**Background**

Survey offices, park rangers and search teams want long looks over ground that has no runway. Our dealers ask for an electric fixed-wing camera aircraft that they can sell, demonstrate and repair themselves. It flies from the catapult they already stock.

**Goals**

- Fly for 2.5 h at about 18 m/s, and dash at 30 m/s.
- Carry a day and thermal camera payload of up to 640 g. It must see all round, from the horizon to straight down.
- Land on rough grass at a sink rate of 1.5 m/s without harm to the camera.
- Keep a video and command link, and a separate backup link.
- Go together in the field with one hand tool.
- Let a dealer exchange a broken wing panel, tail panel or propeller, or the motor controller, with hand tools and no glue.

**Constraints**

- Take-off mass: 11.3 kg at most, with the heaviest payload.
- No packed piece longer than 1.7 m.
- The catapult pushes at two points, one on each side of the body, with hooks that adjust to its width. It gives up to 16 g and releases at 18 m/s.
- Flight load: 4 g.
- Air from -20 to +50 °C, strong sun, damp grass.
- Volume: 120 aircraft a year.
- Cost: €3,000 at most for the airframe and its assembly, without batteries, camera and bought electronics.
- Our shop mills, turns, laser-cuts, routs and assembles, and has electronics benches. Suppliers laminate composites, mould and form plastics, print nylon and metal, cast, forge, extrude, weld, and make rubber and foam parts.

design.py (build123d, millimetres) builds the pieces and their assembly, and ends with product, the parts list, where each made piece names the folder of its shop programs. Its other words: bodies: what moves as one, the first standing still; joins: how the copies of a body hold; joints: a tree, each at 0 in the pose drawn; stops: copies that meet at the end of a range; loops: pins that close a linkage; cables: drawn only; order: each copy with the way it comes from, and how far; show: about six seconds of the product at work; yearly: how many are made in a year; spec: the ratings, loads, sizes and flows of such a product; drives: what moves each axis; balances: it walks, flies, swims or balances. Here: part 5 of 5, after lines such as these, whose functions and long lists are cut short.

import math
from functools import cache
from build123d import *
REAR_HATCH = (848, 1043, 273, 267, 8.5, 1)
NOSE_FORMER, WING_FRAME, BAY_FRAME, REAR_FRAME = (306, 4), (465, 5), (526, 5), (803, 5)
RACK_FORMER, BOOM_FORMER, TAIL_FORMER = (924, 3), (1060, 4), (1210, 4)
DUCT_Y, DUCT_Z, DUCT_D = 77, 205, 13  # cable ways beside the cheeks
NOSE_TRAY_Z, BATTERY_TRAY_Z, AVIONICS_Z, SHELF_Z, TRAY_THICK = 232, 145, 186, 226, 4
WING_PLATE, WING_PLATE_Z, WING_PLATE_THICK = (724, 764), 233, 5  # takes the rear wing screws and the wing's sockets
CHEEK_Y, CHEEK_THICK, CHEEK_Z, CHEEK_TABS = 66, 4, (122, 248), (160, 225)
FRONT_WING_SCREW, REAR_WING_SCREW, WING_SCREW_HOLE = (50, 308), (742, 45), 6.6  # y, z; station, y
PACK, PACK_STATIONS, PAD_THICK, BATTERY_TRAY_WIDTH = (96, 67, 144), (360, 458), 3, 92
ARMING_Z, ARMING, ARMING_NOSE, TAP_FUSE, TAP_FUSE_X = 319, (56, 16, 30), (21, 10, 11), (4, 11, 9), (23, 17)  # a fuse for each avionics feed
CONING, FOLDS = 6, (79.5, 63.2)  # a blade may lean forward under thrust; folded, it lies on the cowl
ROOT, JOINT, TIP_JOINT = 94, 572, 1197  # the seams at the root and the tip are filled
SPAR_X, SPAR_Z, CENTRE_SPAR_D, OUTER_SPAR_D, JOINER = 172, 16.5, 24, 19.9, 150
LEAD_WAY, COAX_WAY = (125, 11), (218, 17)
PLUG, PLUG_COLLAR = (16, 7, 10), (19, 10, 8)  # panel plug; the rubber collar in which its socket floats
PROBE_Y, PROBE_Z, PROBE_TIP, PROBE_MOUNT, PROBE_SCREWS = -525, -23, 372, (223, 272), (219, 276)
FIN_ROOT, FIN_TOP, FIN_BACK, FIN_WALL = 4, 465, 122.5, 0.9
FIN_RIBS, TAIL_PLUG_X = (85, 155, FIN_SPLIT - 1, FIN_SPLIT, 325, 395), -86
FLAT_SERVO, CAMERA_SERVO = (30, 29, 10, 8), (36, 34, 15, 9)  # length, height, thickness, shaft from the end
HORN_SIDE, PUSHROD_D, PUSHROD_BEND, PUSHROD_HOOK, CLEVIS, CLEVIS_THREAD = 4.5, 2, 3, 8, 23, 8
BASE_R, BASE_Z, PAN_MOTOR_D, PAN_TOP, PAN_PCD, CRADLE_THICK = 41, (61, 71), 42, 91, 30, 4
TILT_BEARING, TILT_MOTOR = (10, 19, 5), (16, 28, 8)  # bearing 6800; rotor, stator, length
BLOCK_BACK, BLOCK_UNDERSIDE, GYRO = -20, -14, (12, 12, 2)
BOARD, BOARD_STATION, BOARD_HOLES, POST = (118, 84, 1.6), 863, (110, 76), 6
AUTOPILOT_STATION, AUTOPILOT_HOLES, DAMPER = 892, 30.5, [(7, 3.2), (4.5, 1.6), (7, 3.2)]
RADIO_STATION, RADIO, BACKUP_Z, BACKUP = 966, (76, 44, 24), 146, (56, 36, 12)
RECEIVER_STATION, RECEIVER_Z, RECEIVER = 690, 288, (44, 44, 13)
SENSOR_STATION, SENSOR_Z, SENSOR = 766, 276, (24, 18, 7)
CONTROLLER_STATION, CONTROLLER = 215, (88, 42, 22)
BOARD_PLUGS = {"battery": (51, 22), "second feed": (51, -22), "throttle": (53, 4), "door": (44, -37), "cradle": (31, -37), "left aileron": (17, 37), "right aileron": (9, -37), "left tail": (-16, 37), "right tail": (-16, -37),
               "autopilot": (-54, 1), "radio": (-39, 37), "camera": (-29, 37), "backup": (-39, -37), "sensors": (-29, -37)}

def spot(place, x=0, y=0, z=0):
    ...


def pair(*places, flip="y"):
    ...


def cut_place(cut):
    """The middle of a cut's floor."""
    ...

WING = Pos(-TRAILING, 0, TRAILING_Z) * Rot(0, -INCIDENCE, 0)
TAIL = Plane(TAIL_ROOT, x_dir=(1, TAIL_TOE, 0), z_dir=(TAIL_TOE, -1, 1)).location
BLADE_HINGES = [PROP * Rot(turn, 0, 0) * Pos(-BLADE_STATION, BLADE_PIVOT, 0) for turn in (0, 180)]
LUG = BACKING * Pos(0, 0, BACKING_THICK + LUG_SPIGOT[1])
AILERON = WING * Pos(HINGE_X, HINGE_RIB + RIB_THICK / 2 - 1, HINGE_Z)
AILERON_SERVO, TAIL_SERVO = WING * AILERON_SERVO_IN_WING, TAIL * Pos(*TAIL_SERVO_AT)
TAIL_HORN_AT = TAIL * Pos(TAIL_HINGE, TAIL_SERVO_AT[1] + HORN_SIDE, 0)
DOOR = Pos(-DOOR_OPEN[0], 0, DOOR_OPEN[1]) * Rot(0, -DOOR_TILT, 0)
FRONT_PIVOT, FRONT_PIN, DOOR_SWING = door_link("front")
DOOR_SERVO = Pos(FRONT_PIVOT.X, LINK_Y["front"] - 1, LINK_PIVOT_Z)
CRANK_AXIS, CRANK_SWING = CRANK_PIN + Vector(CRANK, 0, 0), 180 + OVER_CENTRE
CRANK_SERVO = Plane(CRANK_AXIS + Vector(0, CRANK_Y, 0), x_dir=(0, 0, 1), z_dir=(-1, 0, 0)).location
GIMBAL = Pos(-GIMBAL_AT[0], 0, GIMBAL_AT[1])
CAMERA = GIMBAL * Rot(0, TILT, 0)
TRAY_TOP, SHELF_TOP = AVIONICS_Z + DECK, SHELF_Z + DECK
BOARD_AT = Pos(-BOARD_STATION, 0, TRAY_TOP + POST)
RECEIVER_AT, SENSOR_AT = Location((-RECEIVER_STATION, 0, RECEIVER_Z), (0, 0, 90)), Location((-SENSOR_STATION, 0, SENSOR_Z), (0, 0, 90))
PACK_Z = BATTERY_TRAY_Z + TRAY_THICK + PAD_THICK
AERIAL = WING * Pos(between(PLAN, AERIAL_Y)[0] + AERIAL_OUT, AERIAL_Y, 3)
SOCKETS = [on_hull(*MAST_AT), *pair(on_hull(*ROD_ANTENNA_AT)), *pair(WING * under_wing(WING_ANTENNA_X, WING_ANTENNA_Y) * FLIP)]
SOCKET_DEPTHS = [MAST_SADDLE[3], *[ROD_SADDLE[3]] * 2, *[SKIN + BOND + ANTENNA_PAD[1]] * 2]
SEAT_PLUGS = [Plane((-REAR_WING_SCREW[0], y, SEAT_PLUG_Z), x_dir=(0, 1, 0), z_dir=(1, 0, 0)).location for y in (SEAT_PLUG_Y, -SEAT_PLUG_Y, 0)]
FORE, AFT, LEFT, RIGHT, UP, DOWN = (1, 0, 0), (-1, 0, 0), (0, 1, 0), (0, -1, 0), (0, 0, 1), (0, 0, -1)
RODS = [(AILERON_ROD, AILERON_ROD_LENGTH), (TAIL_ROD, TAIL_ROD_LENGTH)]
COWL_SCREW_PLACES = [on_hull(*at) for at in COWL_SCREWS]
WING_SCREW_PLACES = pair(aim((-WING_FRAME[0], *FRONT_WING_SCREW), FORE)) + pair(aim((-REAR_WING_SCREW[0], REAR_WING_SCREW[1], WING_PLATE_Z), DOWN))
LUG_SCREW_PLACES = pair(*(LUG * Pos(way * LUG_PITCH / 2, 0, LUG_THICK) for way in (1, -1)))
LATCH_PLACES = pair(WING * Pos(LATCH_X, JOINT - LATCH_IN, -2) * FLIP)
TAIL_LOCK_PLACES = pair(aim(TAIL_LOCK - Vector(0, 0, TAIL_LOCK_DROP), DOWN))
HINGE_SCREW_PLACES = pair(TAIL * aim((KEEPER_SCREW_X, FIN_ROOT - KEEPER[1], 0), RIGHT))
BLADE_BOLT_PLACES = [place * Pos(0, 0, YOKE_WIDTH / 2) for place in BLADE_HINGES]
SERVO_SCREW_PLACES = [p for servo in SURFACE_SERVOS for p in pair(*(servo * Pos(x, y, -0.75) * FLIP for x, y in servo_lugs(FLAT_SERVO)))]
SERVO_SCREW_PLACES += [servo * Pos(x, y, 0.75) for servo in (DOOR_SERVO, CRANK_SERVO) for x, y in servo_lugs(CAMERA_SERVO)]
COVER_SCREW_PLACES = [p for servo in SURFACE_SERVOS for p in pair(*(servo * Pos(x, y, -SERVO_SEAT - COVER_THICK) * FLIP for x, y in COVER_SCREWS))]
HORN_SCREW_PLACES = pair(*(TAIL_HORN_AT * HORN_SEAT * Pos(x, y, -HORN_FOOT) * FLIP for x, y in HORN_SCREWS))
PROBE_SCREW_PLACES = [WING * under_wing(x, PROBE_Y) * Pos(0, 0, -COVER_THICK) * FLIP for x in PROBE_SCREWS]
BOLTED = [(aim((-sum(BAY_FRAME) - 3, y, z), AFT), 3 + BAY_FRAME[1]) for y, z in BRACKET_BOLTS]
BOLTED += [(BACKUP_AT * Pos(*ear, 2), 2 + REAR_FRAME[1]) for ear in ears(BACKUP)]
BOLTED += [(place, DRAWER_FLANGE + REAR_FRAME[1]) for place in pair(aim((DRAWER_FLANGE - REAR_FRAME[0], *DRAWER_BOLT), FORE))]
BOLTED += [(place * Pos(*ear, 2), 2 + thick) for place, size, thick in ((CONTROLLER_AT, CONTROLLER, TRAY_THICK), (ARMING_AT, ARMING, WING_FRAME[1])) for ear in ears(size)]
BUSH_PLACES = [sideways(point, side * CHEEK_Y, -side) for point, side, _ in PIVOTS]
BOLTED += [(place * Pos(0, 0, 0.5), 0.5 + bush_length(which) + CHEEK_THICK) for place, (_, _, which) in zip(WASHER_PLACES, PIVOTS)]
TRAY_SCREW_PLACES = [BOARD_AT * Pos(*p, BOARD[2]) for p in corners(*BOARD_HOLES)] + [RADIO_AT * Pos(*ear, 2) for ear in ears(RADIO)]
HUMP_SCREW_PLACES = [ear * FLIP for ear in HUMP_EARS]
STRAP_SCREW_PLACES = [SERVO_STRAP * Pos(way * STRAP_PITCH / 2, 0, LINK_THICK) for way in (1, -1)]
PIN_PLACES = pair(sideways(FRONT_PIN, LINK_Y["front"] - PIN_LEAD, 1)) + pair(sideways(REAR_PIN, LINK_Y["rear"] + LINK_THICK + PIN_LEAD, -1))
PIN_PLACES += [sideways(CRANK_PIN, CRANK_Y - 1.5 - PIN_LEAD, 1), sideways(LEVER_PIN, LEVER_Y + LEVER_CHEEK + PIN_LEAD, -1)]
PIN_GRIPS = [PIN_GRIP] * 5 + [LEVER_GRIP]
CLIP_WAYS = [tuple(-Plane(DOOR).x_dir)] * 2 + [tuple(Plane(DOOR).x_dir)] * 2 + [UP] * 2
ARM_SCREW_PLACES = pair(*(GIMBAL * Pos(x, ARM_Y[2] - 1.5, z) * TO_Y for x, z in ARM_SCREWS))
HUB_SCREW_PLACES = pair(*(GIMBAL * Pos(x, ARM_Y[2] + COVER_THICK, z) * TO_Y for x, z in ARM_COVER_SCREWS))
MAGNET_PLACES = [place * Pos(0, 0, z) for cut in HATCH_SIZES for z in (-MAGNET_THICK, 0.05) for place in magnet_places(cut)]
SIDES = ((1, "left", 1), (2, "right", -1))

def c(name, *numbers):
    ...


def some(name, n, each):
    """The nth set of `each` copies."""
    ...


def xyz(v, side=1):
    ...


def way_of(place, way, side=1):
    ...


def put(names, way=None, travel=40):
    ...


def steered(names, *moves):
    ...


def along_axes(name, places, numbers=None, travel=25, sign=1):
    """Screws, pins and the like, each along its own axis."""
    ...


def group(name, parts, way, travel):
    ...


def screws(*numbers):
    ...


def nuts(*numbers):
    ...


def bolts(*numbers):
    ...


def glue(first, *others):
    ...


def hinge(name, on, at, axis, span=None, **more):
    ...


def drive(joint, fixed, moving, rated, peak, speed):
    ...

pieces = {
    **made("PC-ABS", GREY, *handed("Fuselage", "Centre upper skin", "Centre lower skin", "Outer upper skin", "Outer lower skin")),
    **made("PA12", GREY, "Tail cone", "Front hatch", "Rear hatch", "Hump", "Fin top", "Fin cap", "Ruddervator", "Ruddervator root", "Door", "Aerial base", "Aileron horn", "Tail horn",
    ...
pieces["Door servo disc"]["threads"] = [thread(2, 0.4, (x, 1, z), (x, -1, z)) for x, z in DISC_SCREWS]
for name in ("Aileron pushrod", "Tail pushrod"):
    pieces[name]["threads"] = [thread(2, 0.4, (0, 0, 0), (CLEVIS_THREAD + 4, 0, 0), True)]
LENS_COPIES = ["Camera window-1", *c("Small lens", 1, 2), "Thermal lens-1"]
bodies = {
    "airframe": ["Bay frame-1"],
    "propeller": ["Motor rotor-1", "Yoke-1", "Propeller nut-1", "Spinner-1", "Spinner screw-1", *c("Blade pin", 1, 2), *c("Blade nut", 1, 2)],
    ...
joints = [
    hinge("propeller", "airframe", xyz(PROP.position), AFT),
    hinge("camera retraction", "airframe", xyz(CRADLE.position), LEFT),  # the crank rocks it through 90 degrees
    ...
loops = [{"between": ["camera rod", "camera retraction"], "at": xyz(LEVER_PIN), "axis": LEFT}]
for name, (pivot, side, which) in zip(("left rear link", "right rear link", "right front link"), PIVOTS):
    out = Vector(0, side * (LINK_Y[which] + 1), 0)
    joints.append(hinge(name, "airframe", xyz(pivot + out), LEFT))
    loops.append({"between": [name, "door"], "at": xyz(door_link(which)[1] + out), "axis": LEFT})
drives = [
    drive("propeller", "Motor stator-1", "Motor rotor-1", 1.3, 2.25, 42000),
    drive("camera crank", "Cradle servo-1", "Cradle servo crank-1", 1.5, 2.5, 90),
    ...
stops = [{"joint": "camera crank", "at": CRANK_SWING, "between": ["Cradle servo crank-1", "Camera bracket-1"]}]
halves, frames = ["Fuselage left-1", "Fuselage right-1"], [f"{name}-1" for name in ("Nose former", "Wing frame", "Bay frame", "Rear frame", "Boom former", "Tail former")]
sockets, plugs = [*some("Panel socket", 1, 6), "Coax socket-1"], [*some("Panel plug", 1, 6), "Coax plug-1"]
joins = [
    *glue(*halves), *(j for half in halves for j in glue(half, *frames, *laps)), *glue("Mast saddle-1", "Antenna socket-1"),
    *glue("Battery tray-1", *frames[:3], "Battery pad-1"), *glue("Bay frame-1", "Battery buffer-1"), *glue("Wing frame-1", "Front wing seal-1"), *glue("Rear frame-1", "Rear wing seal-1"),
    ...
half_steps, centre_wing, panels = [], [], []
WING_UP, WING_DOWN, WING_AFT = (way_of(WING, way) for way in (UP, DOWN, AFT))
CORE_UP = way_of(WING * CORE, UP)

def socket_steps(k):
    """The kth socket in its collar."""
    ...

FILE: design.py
for n, hand, side in SIDES:
    out, inward, tail_out = (0, side, 0), (0, -side, 0), way_of(TAIL, LEFT, side)
    half, saddle_copy, joint_rib_copy, root_rib, tip, frame, fin_copy = (f"{name} {hand}-1" for name in ("Fuselage", "Rod saddle", "Joint rib", "Root rib", "Wing tip", "Servo frame", "Fin"))
    centre_skins, outer_skins = ([f"{part} {face} skin {hand}-1" for face in ("lower", "upper")] for part in ("Centre", "Outer"))
    centre_rib, centre_core = f"Centre rib root-{n}", f"Centre core {hand}-1"
    outer_ribs, outer_cores = [f"Hinge rib-{n}", f"Panel rib outer-{n}"], [f"{name} core {hand}-1" for name in ("Inner", "Outer")]

    blade = f"{hand} blade"
    bodies[blade] = c("Propeller blade", n)
    joints.append(hinge(blade, "propeller", xyz(BLADE_HINGES[n - 1].position), way_of(BLADE_HINGES[n - 1], UP), [-CONING, FOLDS[n - 1]], holds_by="load"))  # spinning holds it open; the air folds it
    stops += [{"joint": blade, "at": at, "between": [*bodies[blade], other]} for at, other in ((-CONING, "Yoke-1"), (FOLDS[n - 1], "Cowl-1"))]

    linkages = []
    for k, surface, kind, servo, (place, length), pivot, span, torque in (
            (n, "aileron", "Aileron", AILERON_SERVO, RODS[0], AILERON, [-15, 20], (0.85, 1.45, 270)),
            (n + 2, "ruddervator", "Tail", TAIL_SERVO, RODS[1], TAIL_HORN_AT, [-25, 25], (0.7, 1.15, 340))):
        name, axis = f"{hand} {surface}", [side * v for v in way_of(servo, LEFT, side)]
        case, arm, pushrod, horn = (f"{kind} {part}-{n}" for part in ("servo", "servo arm", "pushrod", "horn"))
        bodies[name] = [f"{surface.capitalize()}-{n}", horn] + ([f"Ruddervator root-{n}", *some("Horn screw", n, 3)] if kind == "Tail" else [])
        bodies[name + " arm"], bodies[name + " rod"] = [arm], [pushrod, f"Clevis-{k}", f"Clevis nut-{k}", f"Clevis pin-{k}", f"Rod retainer-{k}"]
        joints += [hinge(name, "airframe", xyz(pivot.position, side), axis, span), hinge(name + " arm", "airframe", xyz(servo.position, side), axis),
                   hinge(name + " rod", name + " arm", xyz(place.position, side), axis)]
        loops.append({"between": [name + " rod", name], "at": xyz(spot(place, -length, HORN_SIDE), side), "axis": axis})
        drives.append(drive(name, case, arm, *torque))
        joins += [[f"Clevis pin-{k}", f"Clevis-{k}", "press"], [f"Rod retainer-{k}", pushrod, "press"]]  # the retainer's sprung teeth bite the rod
        across_rod, rod_aft, outside = way_of(servo, LEFT, side), way_of(place, AFT, side), way_of(servo, DOWN, side)
        linkages.append([
            *group(name + " linkage", [put([case, arm]), put(f"Clevis-{k}", rod_aft, 15), put(f"Clevis pin-{k}", across_rod, 10),
                                       *group(name + " pushrod", [put(pushrod), put(f"Clevis nut-{k}", way_of(place, FORE, side), 14)], rod_aft, 12),
                                       put(horn, across_rod, 10), put(f"Rod retainer-{k}", across_rod, 6)], outside, 30),
            *along_axes("Servo screw", SERVO_SCREW_PLACES, (2 * k - 1, 2 * k)),
            put(f"{'Wing' if kind == 'Aileron' else kind} servo cover {hand}-1", outside, 35), *along_axes("Cover screw", COVER_SCREW_PLACES, range(4 * k - 3, 4 * k + 1))])

    joins += [
        *glue(f"Longeron-{n}", *frames[:4]), *glue(f"Cheek-{n}", *frames[2:4], "Bay sill-1"), *glue(f"Backing plate-{n}", half, *frames[1:3]), *glue(saddle_copy, half, f"Antenna socket-{n + 1}"),
        *glue(f"Front keelson-{n}", half, *frames[1:3], "Battery tray-1"), *glue(f"Rear keelson-{n}", half, "Bay sill-1", frames[3]), *glue(half, "Bay sill-1", "Rack former-1"),
        [f"Battery strap-{n}", f"Battery pack-{n}", "tie"], [f"Battery strap-{n}", "Battery tray-1", "glue"],  # the strap is bonded under the tray and shuts by hook and loop
        *glue("Centre spar-1", centre_rib), *(j for skin in centre_skins for j in glue(skin, centre_rib, centre_core, joint_rib_copy)), *glue(*centre_skins),
        *glue(centre_rib, "Hump-1", centre_core),
        *glue(f"Antenna pad-{n}", centre_skins[0], f"Antenna socket-{n + 3}"), *glue(joint_rib_copy, f"Socket collar-{n}"),
        *glue(f"Outer spar-{n}", root_rib), *(j for skin in outer_skins for j in glue(skin, root_rib, *outer_ribs, *outer_cores, tip, f"Rear web-{n}")), *glue(*outer_skins),
        *glue(root_rib, f"Incidence pin-{n}", f"Panel plug-{n}", f"Aileron hinge rod-{n}"), [f"Latch insert-{n}", root_rib, "press"],
        *glue(outer_skins[0], frame), *glue(f"Aileron-{n}", f"Aileron horn-{n}"),
        *glue(f"Fin top-{n}", f"Fin cap-{n}", f"Tail spar-{n}"), *glue(f"Ruddervator-{n}", f"Ruddervator root-{n}"), *glue(f"Tail hinge rod-{n}", f"Hinge keeper-{n}"),
        *glue(fin_copy, f"Fin top-{n}", f"Tail spar-{n}", f"Tail dowel-{n}", f"Panel plug-{n + 2}"), *glue("Tail cone-1", f"Socket collar-{n + 2}"), [f"Tail insert-{n}", "Tail cone-1", "press"],
        *glue(f"Fork arm-{n}", f"Tilt bearing outer ring-{n}"),
    ]
    half_steps.append([put(half), put(saddle_copy, way_of(SOCKETS[n], DOWN), 15), *along_axes("Antenna socket", SOCKETS, [n + 1], 15, -1)])
    pad = [put("Probe pad-1", WING_UP, 15)] if side < 0 else []
    centre_wing += [
        put(centre_rib, out, 490), *group(f"{hand} joint rib", [put(joint_rib_copy), *socket_steps(n)], out, 30), put(centre_core, CORE_UP, 60),
        *group(f"{hand} centre floor", [put(centre_skins[0]), put(f"Antenna pad-{n}", WING_UP, 15), *along_axes("Antenna socket", SOCKETS, [n + 3], 15, -1), *pad], WING_DOWN, 40), put(centre_skins[1], WING_UP, 60)]
    panels += [
        *group(f"{hand} outer panel", [
            put(root_rib), put(f"Latch insert-{n}", WING_DOWN, 12), put([f"Incidence pin-{n}", f"Panel plug-{n}"], inward, 20), put(f"Outer spar-{n}", inward, 580),
            *(put(piece, out, 440) for piece in outer_ribs), *(put(piece, CORE_UP, 50) for piece in outer_cores), put(f"Rear web-{n}", WING_AFT, 30),
            *group(f"{hand} outer floor", [put(outer_skins[0]), put(frame, WING_UP, 15)], WING_DOWN, 40), put(tip, WING_UP, 40), put(outer_skins[1], WING_UP, 60),
            put(f"Aileron-{n}", WING_AFT, 30), put(f"Aileron hinge rod-{n}", inward, 640), *linkages[0]], out, JOINER + 10),
        *along_axes("Latch screw", LATCH_PLACES, [n]),
        *group(f"{hand} tail panel", [
            put(fin_copy), put(f"Fin top-{n}", tail_out, 15), put(f"Fin cap-{n}", tail_out, 15), put([f"Tail spar-{n}", f"Tail dowel-{n}", f"Panel plug-{n + 2}"], [-v for v in tail_out], 380),
            *group(f"{hand} ruddervator lengths", [put(f"Ruddervator root-{n}"), put(f"Ruddervator-{n}", tail_out, 20)], way_of(TAIL, AFT, side), 30),
            *group(f"{hand} hinge pin", [put(f"Tail hinge rod-{n}"), put(f"Hinge keeper-{n}", [-v for v in tail_out], 10)], [-v for v in tail_out], 465),
            *along_axes("Hinge screw", HINGE_SCREW_PLACES, [n], 12), *linkages[1], *along_axes("Horn screw", HORN_SCREW_PLACES, range(3 * n - 2, 3 * n + 1))], tail_out, 45),
        *along_axes("Tail lock screw", TAIL_LOCK_PLACES, [n], 45)]


def pivot_steps(k, link, bush):
    way = way_of(BUSH_PLACES[k], UP)
    return [put(bush, way, 10), put(link, way, 10), put(f"Pivot washer-{k + 1}", way, 10), *bolts(len(BOLTED) - 2 + k)]


def pin_steps(*numbers):
    """The front door pins come in between door and belly."""
    way_out = [way_of(DOOR, (0, 0, 2)), way_of(DOOR, (-100, 0, 0)), (0, 0, -40)]
    return [step for k in numbers for step in (steered(f"Link pin-{k}" if k < 6 else "Lever pin-1", way_of(PIN_PLACES[k - 1], (0, 0, -PIN_GRIPS[k - 1] - 3.5)), *way_out * (k < 3)), put(f"Pin clip-{k}", CLIP_WAYS[k - 1], 8))]


def arm_steps(n, out):
    rings = [f"Tilt bearing outer ring-{n}", f"Tilt bearing inner ring-{n}"]
    return group(f"fork arm {n}", [put(f"Fork arm-{n}"), put(rings, [-v for v in out], 12)], out, 25)


def magnet_steps(name, k, way):
    """A coaming or a hatch, with the kth set of magnets."""
    return [put(name + "-1"), put(some("Magnet", k, 4), way_of(MAGNET_PLACES[4 * k - 1], way), 10)]


def hatch_steps(end, k, way):
    return group(f"{end} hatch".lower(), [*magnet_steps(f"{end} hatch", k, DOWN), put(f"{end} gasket-1", [-v for v in way], 10)], way, 15)


LOOK = way_of(CAMERA, FORE)
order = [
    put("Bay frame-1"), *nuts(1, 2, 3, 4), put("Battery buffer-1", FORE, 15),
    *group("bracket", [put("Camera bracket-1"), put(c("Door magnet", 3, 4), DOWN, 10), put(c("Cradle buffer", 1, 2), AFT, 10)], AFT, 40), *screws(1, 2, 3, 4),
    steered(["Cradle servo-1", "Cradle servo crank-1"], (-18, 0, 0), (0, 0, 100)), *along_axes("Servo screw", SERVO_SCREW_PLACES, (11, 12)),
    put("Servo strap-1", AFT, 10), *along_axes("Strap screw", STRAP_SCREW_PLACES), put("Camera rod-1", LEFT, 10), *pin_steps(5),
    *group("cradle", [put("Cradle-1"), put("Cradle bush-1", LEFT, 12), put("Cradle bush-2", RIGHT, 12), put([*some("Cradle insert", 1, 4), "Cradle buffer-3"], DOWN, 10),
                      *group("gimbal mount", [put("Gimbal plate-1"), put(some("Gimbal grommet", 1, 4), UP, 10), put(some("Gimbal grommet", 2, 4), DOWN, 10)], DOWN, 30),
                      put(some("Grommet washer", 1, 4), DOWN, 10), put(some("Grommet screw", 1, 4), DOWN, 20)], AFT, 60),
    put("Cradle shaft-1", LEFT, 80), put(c("Shaft clip", 1, 2), AFT, 10), *pin_steps(6),
    put(["Door servo-1", "Door servo disc-1"], UP, 30), *along_axes("Servo screw", SERVO_SCREW_PLACES, (9, 10)), put("Front link-1", LEFT, 10), put(c("Disc screw", 1, 2), LEFT, 10),
    *group("bay", [
        put("Wing plate-1"), *(step for k in (5, 6, 7) for step in socket_steps(k)),
        *group("left cheek", [put("Cheek-1"), *pivot_steps(0, "Rear link-1", "Rear pivot bush-1")], LEFT, 15), put("Bay sill-1", RIGHT, 10),
        *group("right cheek", [put("Cheek-2"), *pivot_steps(1, "Rear link-2", "Rear pivot bush-2"), *pivot_steps(2, "Front link-2", "Front pivot bush-1")], RIGHT, 15)], AFT, 15),
    *group("rear frame", [put("Rear frame-1"), *nuts(5, 6, 7, 8), put(["Backup radio-1", "Rear wing seal-1"], FORE, 20), *screws(5, 6)], AFT, 15),
    put("Battery tray-1", FORE, 15),
    *group("wing frame", [put("Wing frame-1"), put("Arming socket-1", FORE, 15), *bolts(11, 12), put("Front wing seal-1", AFT, 10)], FORE, 180), put("Battery pad-1", FORE, 220), *along_axes("Backing plate", pair(LUG)),
    put("Nose former-1", FORE, 15), put(c("Longeron", 1, 2), FORE, 510),
    put([*c("Front keelson", 1, 2), *c("Rear keelson", 1, 2)], DOWN, 40),
    *group("left half", [
        *half_steps[0], put("Tail former-1", RIGHT, 70), *group("rack", [put("Avionics shelf-1"), put("Boom former-1", AFT, 10), put("Rack former-1", DOWN, 10)], RIGHT, 90),
        *group("mast seat", [put("Mast saddle-1"), *along_axes("Antenna socket", SOCKETS, [1], 12, -1)], RIGHT, 20),
        put(["Nose keel-1", "Rear keel-1", "Tail keel-1"], RIGHT, 20),
        *group("nose ring", [put("Nose ring-1"), put(some("Firewall insert", 1, 4), FORE, 12), *along_axes("Cowl insert", COWL_SCREW_PLACES, travel=10)], RIGHT, 80),
        *group("front coaming", magnet_steps("Front coaming", 1, UP), RIGHT, 55), *group("rear coaming", magnet_steps("Rear coaming", 3, UP), RIGHT, 45),
        *group("tail cone", [put("Tail cone-1"), *socket_steps(3), *socket_steps(4), *along_axes("Tail insert", TAIL_LOCK_PLACES, travel=45)], RIGHT, 50)], LEFT, 190),
    *group("right half", half_steps[1], RIGHT, 100), put(["Front skid-1", "Rear skid-1"], DOWN, 15),
    *group("nose tray", [put("Nose tray-1"), put("Motor controller-1", UP), *bolts(9, 10)], FORE, 215),
    *along_axes("Launch lug", pair(LUG)), *along_axes("Lug screw", LUG_SCREW_PLACES),
    *group("motor", [put("Firewall-1"), put(["Motor stator-1", "Motor rotor-1"], FORE, 20), put(some("Motor screw", 1, 4), AFT, 15)], FORE, 30), put(some("Firewall screw", 1, 4), FORE, 15),
    put("Cowl-1", FORE, 110), *along_axes("Cowl screw", COWL_SCREW_PLACES),
    *group("propeller", [put("Yoke-1"), *(put(f"Propeller blade-{n}", way_of(BLADE_HINGES[n - 1], LEFT), 15) for n in (1, 2)),
                         *along_axes("Blade pin", BLADE_BOLT_PLACES), *along_axes("Blade nut", BLADE_BOLT_PLACES, travel=10, sign=-1)], FORE, 30),
    put("Propeller nut-1", FORE, 20), put("Spinner-1", FORE, 40), put("Spinner screw-1", FORE, 30),
    *group("door tray", [put("Door-1"), put(c("Door magnet", 1, 2), way_of(DOOR, UP), 10)], way_of(DOOR, DOWN), 40), *pin_steps(1, 2, 3, 4),
    *group("gimbal", [
        put("Fork base-1"), put(["Pan stator-1", "Pan rotor-1"], UP, 15), put(some("Pan screw", 1, 4), DOWN, 20), put(["Slip ring body-1", "Slip ring rotor-1"], UP, 30),
        *group("head", [put("Camera face-1"), put(LENS_COPIES, LOOK, 10), put("Camera block-1", way_of(CAMERA, AFT), 30), put("Camera gyro-1", way_of(CAMERA, DOWN), 10),
                        put("Camera shell-1", way_of(CAMERA, AFT), 50), put("Heat sink-1", way_of(CAMERA, AFT), 15)], DOWN, 40),
        *arm_steps(1, LEFT), *arm_steps(2, RIGHT), *along_axes("Arm screw", ARM_SCREW_PLACES), put(["Tilt stator-1", "Tilt rotor-1"], LEFT, 15), put("Tilt driver-1", LEFT, 15), put(["Tilt encoder-1", "Tilt encoder magnet-1"], RIGHT, 10),
        put("Arm cover-1", LEFT, 15), put("Arm cover-2", RIGHT, 15), *along_axes("Hub screw", HUB_SCREW_PLACES)], DOWN, 90),
    put(some("Gimbal screw", 1, 4), UP, 15),
    {"group": "drawer", "steps": [put("Avionics tray-1"), put("Power board-1", UP), *along_axes("Tray screw", TRAY_SCREW_PLACES, (1, 2, 3, 4))]},
    steered("@drawer", (130, 0, 0), (0, 0, 6), (sum(RACK_FORMER) + 2 - WING_PLATE[0] - 130, 0, 0), (0, 0, 180)), *screws(7, 8),
    put("Main radio-1", UP, 60), *along_axes("Tray screw", TRAY_SCREW_PLACES, (5, 6), 50),
    *group("autopilot", [put("Autopilot-1"), put(some("Damper", 1, 4), UP, 12)], UP, 60), put(some("Damper screw", 1, 4), UP, 50),
    *group("centre wing", [
        put("Hump-1"), *along_axes("Wing insert", WING_SCREW_PLACES, travel=15), put(plugs[4:], DOWN, 15), put("Centre spar-1", LEFT, 700), *centre_wing,
        put(["Satellite receiver-1", "Air-speed sensor-1"], DOWN, 60), *along_axes("Sensor screw", HUMP_SCREW_PLACES),
        put("Probe mount-1", WING_DOWN, 15), *along_axes("Probe screw", PROBE_SCREW_PLACES), put("Air probe-1", way_of(WING, FORE), 30),
        *group("aerial", [put("Aerial base-1"), put("Upper aerial-1", WING_UP, 10), put("Lower aerial-1", WING_DOWN, 10)], way_of(WING, FORE), 15)], UP, 100),
    *(steered(f"Wing thumb screw-{n}", (50, 0, 0), (0, -side * FRONT_WING_SCREW[0], 0), (0, 0, 60)) for n, _, side in SIDES),
    *(steered(f"Wing thumb screw-{n + 2}", (0, 0, -20), (30, -side * 15, 0), (0, 0, -150)) for n, _, side in SIDES), *panels,
    put("Mast antenna-1", way_of(SOCKETS[0], UP), 15), *along_axes("Rod antenna", SOCKETS[1:3]), *along_axes("Wing antenna", SOCKETS[3:]),
    steered("Battery pack-2", (PACK_STATIONS[1] - PACK_STATIONS[0] - 10, 0, 0), (0, 0, 210)), {"put": ["Battery strap-2"], "in_place": "threaded"},
    put("Battery pack-1", UP, 210), {"put": ["Battery strap-1"], "in_place": "threaded"},
    *(steered(fuse, (15, 0, 0), (0, 0, 45)) for fuse in c("Tap fuse", 1, 2)), steered("Arming plug-1", (30, 0, 0), (0, 0, 45)),
    *hatch_steps("Front", 2, UP), *hatch_steps("Rear", 4, way_of(cut_place(REAR_HATCH), UP)),
]


def cable(d, finish, *points, ends=(None, None)):
    """A lead through points of the airframe, or through (body, point); `ends` are its headings where it starts and stops."""
    stations = [(p[0], Vector(p[1])) if isinstance(p, tuple) and isinstance(p[0], str) else ("airframe", Vector(p)) for p in points]
    legs = [b[1] - a[1] for a, b in zip(stations, stations[1:])]
    ways = [legs[0], *(a.normalized() / a.length + b.normalized() / b.length for a, b in zip(legs, legs[1:])), legs[-1]]
    ways[0], ways[-1] = (way if end is None else Vector(end) for way, end in zip((ways[0], ways[-1]), ends))
    return {"d": d, "finish": finish, "through": [[body, xyz(point), xyz(way.normalized())] for (body, point), way in zip(stations, ways)]}


def lead(cores, d, across_lead, *points, ends=(None, None)):
    """Cores of these colours, side by side."""
    shift = Vector(across_lead).normalized() * d
    return [cable(d, colour, *(Vector(p) + shift * (k - (len(cores) - 1) / 2) for p in points), ends=ends) for k, colour in enumerate(cores)]


def servo_lead(*points, ends=(None, None), across_lead=(1, 1, 1)):
    return lead((BLACK, RED, ORANGE), 1.2, across_lead, *points, ends=ends)


def plug(name):
    return spot(BOARD_AT, *BOARD_PLUGS[name], BOARD[2])


def over(name, x=0, y=0, z=24):
    return plug(name) + Vector(x, y, z)


def in_wing(side, *points):
    return [spot(WING, x, side * y, z) for x, y, z in points]


def in_tail(side, *points):
    return [Vector(xyz(spot(TAIL, *p), side)) for p in points]


def duct(side, dy=0, dz=0):
    """Along the outside of a cheek, in at the end of its window, and through the drawer's opening in the rear frame."""
    outside = [(-station, side * DUCT_Y + dy, DUCT_Z - 5 + dz) for station in (600, 715, 748)]
    return [*outside, (-770 - side * dy, side * CHEEK_Y, 206 + dz), (-788 - side * dy, side * 46, 216 + dz), (-806, side * 33 + dy, 219 + dz)]


def rolling_loop(name, y):
    """From a plug of the board forward, and back beside the shelf: it rolls out with the drawer."""
    return [plug(name), over(name, 8, 0, 19), (-846, y * 1.35, 217), (-836, y * 1.25, 227), (-846, y * 1.15, 238), (-904, y, 244)]


def round_drawer(side, y, z):
    """Down the front of the rear frame, between drawer and cheek, to below the drawer."""
    return [(-796, side * (y - 6), z), (-793, side * y, 205), (-793, side * y, 172)]


def seat_end(k, way, dy):
    """The back of the kth plug (1) or socket (-1) at the wing plate."""
    return spot(SEAT_PLUGS[k], dy, way * PLUG[2])


def servo_end(servo, size):
    return spot(servo, 2, -size[1])


def coax(k, *points, start):
    """From an antenna in the wing, through the kth way of the coaxial plug, to the backup radio."""
    y, side = 5 * k, 1 if k >= 0 else -1
    return [cable(2, COAX, *points, (-REAR_WING_SCREW[0] + 12, y, 262), seat_end(2, 1, y), ends=(start, DOWN)),
            cable(2, COAX, seat_end(2, -1, y), (-REAR_WING_SCREW[0] - 12, y, 222), (-776, side * 18 + y, 227), *round_drawer(side, 58 + 2 * abs(k), 228), (-783, side * 36, 152 - y), (-781, 3 * y + side * 8, BACKUP_Z - y),
                  (BACKUP_FACE, 3 * y, BACKUP_Z), ends=(DOWN, AFT))]


def socket_end(k):
    return [spot(SOCKETS[k], z=-SOCKET_DEPTHS[k] - depth) for depth in (15, 7)]


RED, BLACK, ORANGE, COAX, HOSE = "red rubber", "black rubber", "#e08a1e rubber", "#b08d57 plastic", "clear"

ARMING_FACE, RADIO_Z = ARMING[2] - WING_FRAME[0], SHELF_TOP + POST + 12
RADIO_FRONT, RADIO_BACK = RADIO[0] / 2 - RADIO_STATION, -RADIO[0] / 2 - RADIO_STATION
BACKUP_FACE, BACKUP_END = BACKUP[2] - REAR_FRAME[0], BACKUP[0] / 2
CONTROLLER_Z, CONTROLLER_FRONT, CONTROLLER_BACK = NOSE_TRAY_Z + 10, CONTROLLER[0] / 2 - CONTROLLER_STATION, -CONTROLLER[0] / 2 - CONTROLLER_STATION
PILOT_Z, PILOT_FRONT = SHELF_TOP + POST + 10, 20 - AUTOPILOT_STATION
PACK_PLUGS, PACK_TOP = [PACK[0] / 2 - 6 - station for station in PACK_STATIONS], PACK_Z + PACK[2] + 8
# Supply rails
#   21.6 V, 15 A in cruise: two packs in parallel, 10 AWG pairs -> arming socket (current sensor) -> 100 A fuse and loop plug (the motor's stop) -> motor controller
#       -> three 12 AWG phases -> motor. The controller's limit is 85 A: 2.25 N m, which turns the propeller at 6500 rpm on the catapult (1530 W) and at 7000 in fast flight.
#   Two avionics taps, ahead of the motor's fuse and plug, each with its own 15 A fuse in the socket -> 16 AWG pair, one down each side of the body -> power board (a 10 A fuse each).
#       Each converter draws from both, through a 4 A fuse and a diode for each. Unplugging the packs turns them off.
#   7.4 V, 3 x 5 A (power board, a 3 A fuse for each servo): the left aileron and tail servos (2 A each, stalled); the right ones; and, on a rail of their own, the door and
#       cradle servos (3 A each, one at a time). Each has a three-core 22 AWG lead; its driver and encoder are in its case, and its pulse comes from the autopilot through the board.
#   12 V, 1 A (power board, own converter, 1.5 A very fast fuse, switched off by the autopilot while the camera is stowed): camera lead -> pan motor's driver and
#       slip ring (2 A) -> gimbal controller, tilt encoder, camera block, gyro.
#   12 V, 2 A (power board, short-circuit-proof module): main radio.
#   5 V, 1 A each (power board, two short-circuit-proof modules): backup radio; satellite receiver and air-data sensor in the hump.
#   5 V, 0.4 A (power board, own converter): the autopilot, and nothing else.
#   Three plugs meet their sockets on the wing plate as the wing is set on: two with an aileron lead each, and the 5 V and data of the receiver (left) or the sensor (right),
#       and one with the three coaxial leads.
#   Signals: throttle from the board to the motor controller; current and pack temperatures from the arming socket to the autopilot; video and camera commands between
#       slip ring and main radio; both radios to the autopilot; coaxial leads from the main radio to mast and rods, and from the backup radio to the wing antennas and the wire aerial.
#   Height is read from the probe's static port, not from the cabin.
#   The drawer comes out 130 with every plug on: leads from the front fold, those to the shelf roll out, and those to the tail have a loop of 150 behind the rack former.
# A black signal or camera lead is several cores in one jacket; leads are tied off where they pass a frame, and the ties aren't drawn
cables = [
    *lead((RED, BLACK), 5, LEFT, (PACK_PLUGS[0], 20, PACK_TOP), (-334, 10, 318), (-362, -16, 319), (-400, -21, 319), (ARMING_FACE, -21, ARMING_Z), ends=((-0.4, 0, 1), AFT)),
    *lead((RED, BLACK), 5, FORE, (PACK_PLUGS[1], 30, PACK_TOP - 4), (-420, 48, 303), (-436, 50, 313), (ARMING_FACE - 7, ARMING[0] / 2, ARMING_Z), ends=(LEFT, RIGHT)),
    *lead((RED, BLACK), 5, UP, (ARMING_FACE - 7, -ARMING[0] / 2, ARMING_Z), (-425, -48, 306), (-355, -56, 262), (-308, -44, 245), (CONTROLLER_BACK, -13, CONTROLLER_Z), ends=(RIGHT, FORE)),
    *(cable(4, BLACK, (CONTROLLER_FRONT, y, CONTROLLER_Z), (-140, y, 254), (-111, y, 268), (-102, y, 283 + abs(y) / 3), ends=(FORE, (0.3, 0, 1))) for y in (-9, 0, 9)),
    *lead((RED, BLACK), 2.6, (1, 1, 0), (-452, ARMING[0] / 2, ARMING_Z - 4), (-446, 44, 300), (-432, 62, 250), (-445, 72, 214), (-467, 74, 207), (-520, DUCT_Y, 203), (-535, DUCT_Y, 202), *duct(1, 0, 2)[:-1],
          over("battery", 9, 8, 25), plug("battery"), ends=(LEFT, DOWN)),
    *lead((RED, BLACK), 2.6, (1, -1, 0), (-452, -ARMING[0] / 2, ARMING_Z - 4), (-446, -44, 300), (-432, -62, 250), (-445, -72, 214), (-467, -74, 207), (-520, -DUCT_Y, 200), (-535, -DUCT_Y, 198), *duct(-1, 0, -12)[:-1],
          over("second feed", 9, -8, 13), plug("second feed"), ends=(RIGHT, DOWN)),
    cable(2, BLACK, (-452, ARMING[0] / 2, ARMING_Z + 3), (-444, 50, 300), (-426, 66, 250), (-441, 75, 211), (-467, 77.5, 204), (-528, DUCT_Y + 3.5, 200), *duct(1, 3.5, -0.5)[:2], (-REAR_FRAME[0] - 3, DUCT_Y, DUCT_Z - 5),
          (-835, 62, 218), (-862, 30, 252), (-878, 11, 258), (-AUTOPILOT_STATION + 8, 6, PILOT_Z + 4), ends=(LEFT, DOWN)),
    *servo_lead((CONTROLLER_BACK, 14, CONTROLLER_Z), (-272, 28, 239), (-285, 55, 215), (-308, 73, 205), (-330, 75, 203), (-467, 74, 202), (-528, DUCT_Y, 197.5), *duct(1, 0, -2.5)[:-1], over("throttle", 8, 12, 20), plug("throttle"), ends=(AFT, DOWN)),
    *servo_lead(servo_end(DOOR_SERVO, CAMERA_SERVO), (-566, -8, 220), (-552, -50, 226), (-554, -68, 225), (-572, -DUCT_Y, 208), *duct(-1, 2, 2), over("door", 3, 0, 18), plug("door"), ends=(RIGHT, DOWN)),
    *servo_lead(servo_end(CRANK_SERVO, CAMERA_SERVO), (-550, -52, 188), (-550, -58, 210), (-553, -68, 219), (-570, -DUCT_Y, 204), *duct(-1, -2, 2), over("cradle", 6, 0, 22), plug("cradle"), ends=(RIGHT, DOWN)),
    cable(3, BLACK, ("camera retraction", spot(GIMBAL, 0, -3, PAN_TOP)), ("camera retraction", (-603, -8, 166)), ("camera retraction", (-592, -14, 178)), (-574, -24, 200), (-563, -42, 220), (-556, -60, 222), (-557, -69, 221),
          (-578, -DUCT_Y, 200), *duct(-1, 0, -2.5), (-828, -10, 216), (-868, 22, 217), over("camera", 8, -4, 20), plug("camera"), ends=(UP, DOWN)),
    cable(2, BLACK, *rolling_loop("camera", 26), (-919, 16, RADIO_Z), (RADIO_FRONT, 11, RADIO_Z), ends=(UP, AFT)),
    *(cable(d, colour, *(("camera pan", spot(GIMBAL, x + dx, side * y, z)) for x, y, z in ((0, 3, 67), (0, 14, 64.5), (0, 32, 64.8), (0, 37.3, 61), (0, 37.5, 50), *rest)), ends=((0, side, -0.5), None))
      for side, rest, cores in ((1, [(0, 37.5, 41), (0, 35, 34)], [(1.2, BLACK, -1.2), (1.2, RED, 0), (1.2, ORANGE, 1.2)]), (-1, [(0, 37.5, 22), (2, 38, 12), (8, 41, 6), (10, 41, -2), (3, 38, -10)], [(2, BLACK, 0)]))
      for d, colour, dx in cores),
    *(cable(1, BLACK, *(("camera pan", spot(GIMBAL, x, y, z)) for y, z in ((35, 26), (38, 20), (38, TILT_MOTOR[1] / 2))), ends=((0, 1, -1), DOWN)) for x in (-1.2, 0, 1.2)),
    cable(2, BLACK, *(("camera pan", spot(GIMBAL, *p)) for p in ((1, -3, 67), (1.5, -14, 64.5), (1.5, -32, 64.8), (2, -37.3, 61), (2, -37.5, 50), (-2, -37.5, 22), (-2, -38.5, 13), (0, -45, 7), (0, -41, 0))),
          ("camera tilt", spot(CAMERA, 0, -32, 0)), ("camera tilt", spot(CAMERA, 0, -22, 0)), ends=((0, -1, -0.5), LEFT)),
    cable(1.5, BLACK, *(("camera tilt", spot(CAMERA, *p)) for p in ((BLOCK_BACK + 7, -GYRO[1] / 2, -15), (-12, -19, -17), (-9, -24, -12), (-2, -24.5, -2))), ends=(RIGHT, UP)),
    cable(4, BLACK, plug("autopilot"), over("autopilot", 13, 0, 23), (-846, 0, 219), (-834, 0, 231), (-846, 0, PILOT_Z), (PILOT_FRONT, 0, PILOT_Z), ends=(UP, AFT)),
    *lead((RED, BLACK), 1.6, LEFT, *rolling_loop("radio", 30), (-920, 21, RADIO_Z + 3), (RADIO_FRONT, 16, RADIO_Z + 3), ends=(UP, AFT)),
    *lead((RED, BLACK), 1.3, (1, 1, 0), plug("backup"), over("backup", 12, 0, 22), (-850, -40, 224), (-808, -41, 229), *round_drawer(-1, 54, 227), (-795, -42, 159), (BACKUP_FACE - 5, -BACKUP_END, 157), ends=(UP, LEFT)),
    *lead((RED, BLACK), 1.3, LEFT, plug("sensors"), over("sensors", 12, 4, 20), (-806, -25, 225), (-756, -24, 219), seat_end(1, -1, 0), ends=(UP, UP)),
    cable(1.3, RED, seat_end(1, -1, 0), (-734, -16, 224), (-734, 16, 224), seat_end(0, -1, 0), ends=(DOWN, UP)),
    cable(2, BLACK, (-AUTOPILOT_STATION - 20, -8, PILOT_Z), (RADIO_FRONT, -11, RADIO_Z), ends=(AFT, AFT)),
    cable(2, BLACK, (PILOT_FRONT, 8, PILOT_Z + 2), (-845, 16, 246), (-808, 40, 236), *round_drawer(1, 54, 230), (-795, 42, 159), (BACKUP_FACE - 5, BACKUP_END, 157), ends=(FORE, RIGHT)),
    cable(2.5, BLACK, spot(RECEIVER_AT, 10, RECEIVER[1] / 2, 5), (-730, 16, 286), (-741, 20, 266), seat_end(0, 1, -4), ends=(AFT, DOWN)),
    cable(2.5, BLACK, spot(SENSOR_AT, -6), (-759, -12, 267), (-746, -19, 262), seat_end(1, 1, 4), ends=(DOWN, DOWN)),
    cable(2.5, COAX, (RADIO_BACK, 0, RADIO_Z + 2), (-1062, 0, 246), (-1150, 1, 222), (-1212, 2, 212), (-1243, 0, 228), *socket_end(0), ends=(AFT, None)),
    *(cable(2.5, COAX, (RADIO_BACK, side * 14, RADIO_Z + 2), (-1020, side * 21, 247), (-1022, side * 33, 236), (-1003, side * 36, 226), (-981, side * 35, 230), *socket_end(n), ends=(AFT, None)) for n, _, side in SIDES),
    *(cable(3, HOSE, spot(WING, PROBE_MOUNT[1] - 22, PROBE_Y, PROBE_Z + dz), spot(WING, 242 + dx, PROBE_Y, -14), spot(WING, 242 + dx, PROBE_Y, -2), spot(WING, 232 + dx, PROBE_Y + 5, 10),
            *in_wing(-1, *((x + dx, y, z) for x, y, z in ((221, 508, 15), (220, 460, 17), (221, 125, 17), (221, 85, 17), (205, 35, 0))), (172, 14 + dx, -4), (120, 6 + dx, 2), (85, 2 * dx, 18)),
            spot(SENSOR_AT, -2 * dx, -SENSOR[1] / 2, 4), ends=(AFT, AFT)) for dx, dz in ((-1.6, -1.6), (1.6, 1.6))),
    *coax(0, spot(AERIAL, -1, 0, 0.5), spot(AERIAL, -16, 0, 1), *in_wing(1, (255, 450, 5), (230, 450, 6), (221, 440, 9), (220, 415, 14), (221, 125, 17), (221, 85, 17), (205, 35, 0), (172, 20, -4), (110, 4, 0)), start=AFT),
]
for n, hand, side in SIDES:
    x, z = LEAD_WAY
    cables += [
        *servo_lead(plug(f"{hand} aileron"), over(f"{hand} aileron", 12, 0, 26), (-800, side * 30, 226), (-756, side * 28, 219), seat_end(n - 1, -1, side * 4), ends=(UP, UP)),
        *servo_lead(seat_end(n - 1, 1, side * 4), (-736, side * 28, 262), *in_wing(side, (85, 34, 8), (112, 55, 11), (x, 90, z), (x, 120, z), (x, JOINT - PLUG[2], z)), ends=(UP, (0, side, 0))),
        cable(2.5, BLACK, (PILOT_FRONT, side * 5, PILOT_Z - 3), (-840, side * 11, 239), (-790, side * 17, 230), (-756, side * 20, 219), seat_end(n - 1, -1, -side * 4), ends=(FORE, UP)),
        *servo_lead(*in_wing(side, (x, JOINT + PLUG[2], z), (x, 722, z), (x + 3, 790, 5), (137, 801, 2), (150, 804, 1), (162, 809, 1)), xyz(servo_end(AILERON_SERVO, FLAT_SERVO), side), ends=((0, side, 0), (0, side, 0))),
        *servo_lead(plug(f"{hand} tail"), over(f"{hand} tail", -12, side * 7, 18),
              *((-station, side * 45, z) for station, z in ((926, 211), (1015, 212), (1026, 201), (1015, 190), (955, 190), (944, 179), (955, 168))), (-1020, side * 40, 174), (-1062, side * 34, 200), (-1212, side * 16, 208), (-1380, side * 5, 216), (-1418, side * 2, 224),
              *in_tail(side, (TAIL_PLUG_X, -20, 0), (TAIL_PLUG_X, FIN_ROOT - PLUG[2], 0)), ends=(UP, None)),
        *servo_lead(*in_tail(side, (TAIL_PLUG_X, FIN_ROOT + PLUG[2], 0), (TAIL_PLUG_X, FIN_RIBS[0], 0), (TAIL_PLUG_X, 160, 0)), xyz(servo_end(TAIL_SERVO, FLAT_SERVO), side), across_lead=FORE),
        *coax(side, socket_end(n + 2)[1], *in_wing(side, (197, 388, 14), (202, 370, 17), (203, 330, 17), (205, 125, 17), (215, 100, 17), (215, 85, 17), (202, 40, 0), (172, 26, -4), (110, 10, 0)), start=UP),
    ]

product = {
    "name": "Fixed-wing camera aircraft (electric UAV)",
    "yearly": 120,
    "pieces": pieces, "bodies": bodies, "joins": joins, "joints": joints, "stops": stops, "loops": loops, "drives": drives, "cables": cables, "order": order,
    "balances": True,  # it flies, and has no landing gear
    "show": [
        {"move": {"propeller": 720, "left aileron": 20, "right aileron": -15, "left ruddervator": 25, "right ruddervator": -25, "camera pan": 120, "camera tilt": 30}, "seconds": 1.2, "steady": True},
        {"move": {"propeller": 1440, "left aileron": -15, "right aileron": 20, "left ruddervator": -25, "right ruddervator": 25, "camera pan": -90, "camera tilt": 60}, "seconds": 1.2, "steady": True},
        {"move": {"propeller": 2160, "left aileron": 0, "right aileron": 0, "left ruddervator": 15, "right ruddervator": 15, "camera pan": 0, "camera tilt": 0}, "seconds": 1.2, "steady": True},
        {"move": {"propeller": 2880, "left ruddervator": 0, "right ruddervator": 0, "camera crank": CRANK_SWING}, "seconds": 1.2, "steady": True},
        {"move": {"propeller": 3240, "door link": round(DOOR_SWING, 1)}, "seconds": 1.2},
        {"move": {"left blade": FOLDS[0], "right blade": FOLDS[1]}, "seconds": 0.5},
    ],
    "spec": {"size": [1567, 2600, 620], "grams": 11300, "volts": 21.6, "watts": 330, "run_hours": 2.5, "use": "outdoor", "celsius": [-20, 50], "rpm": 7000},
}
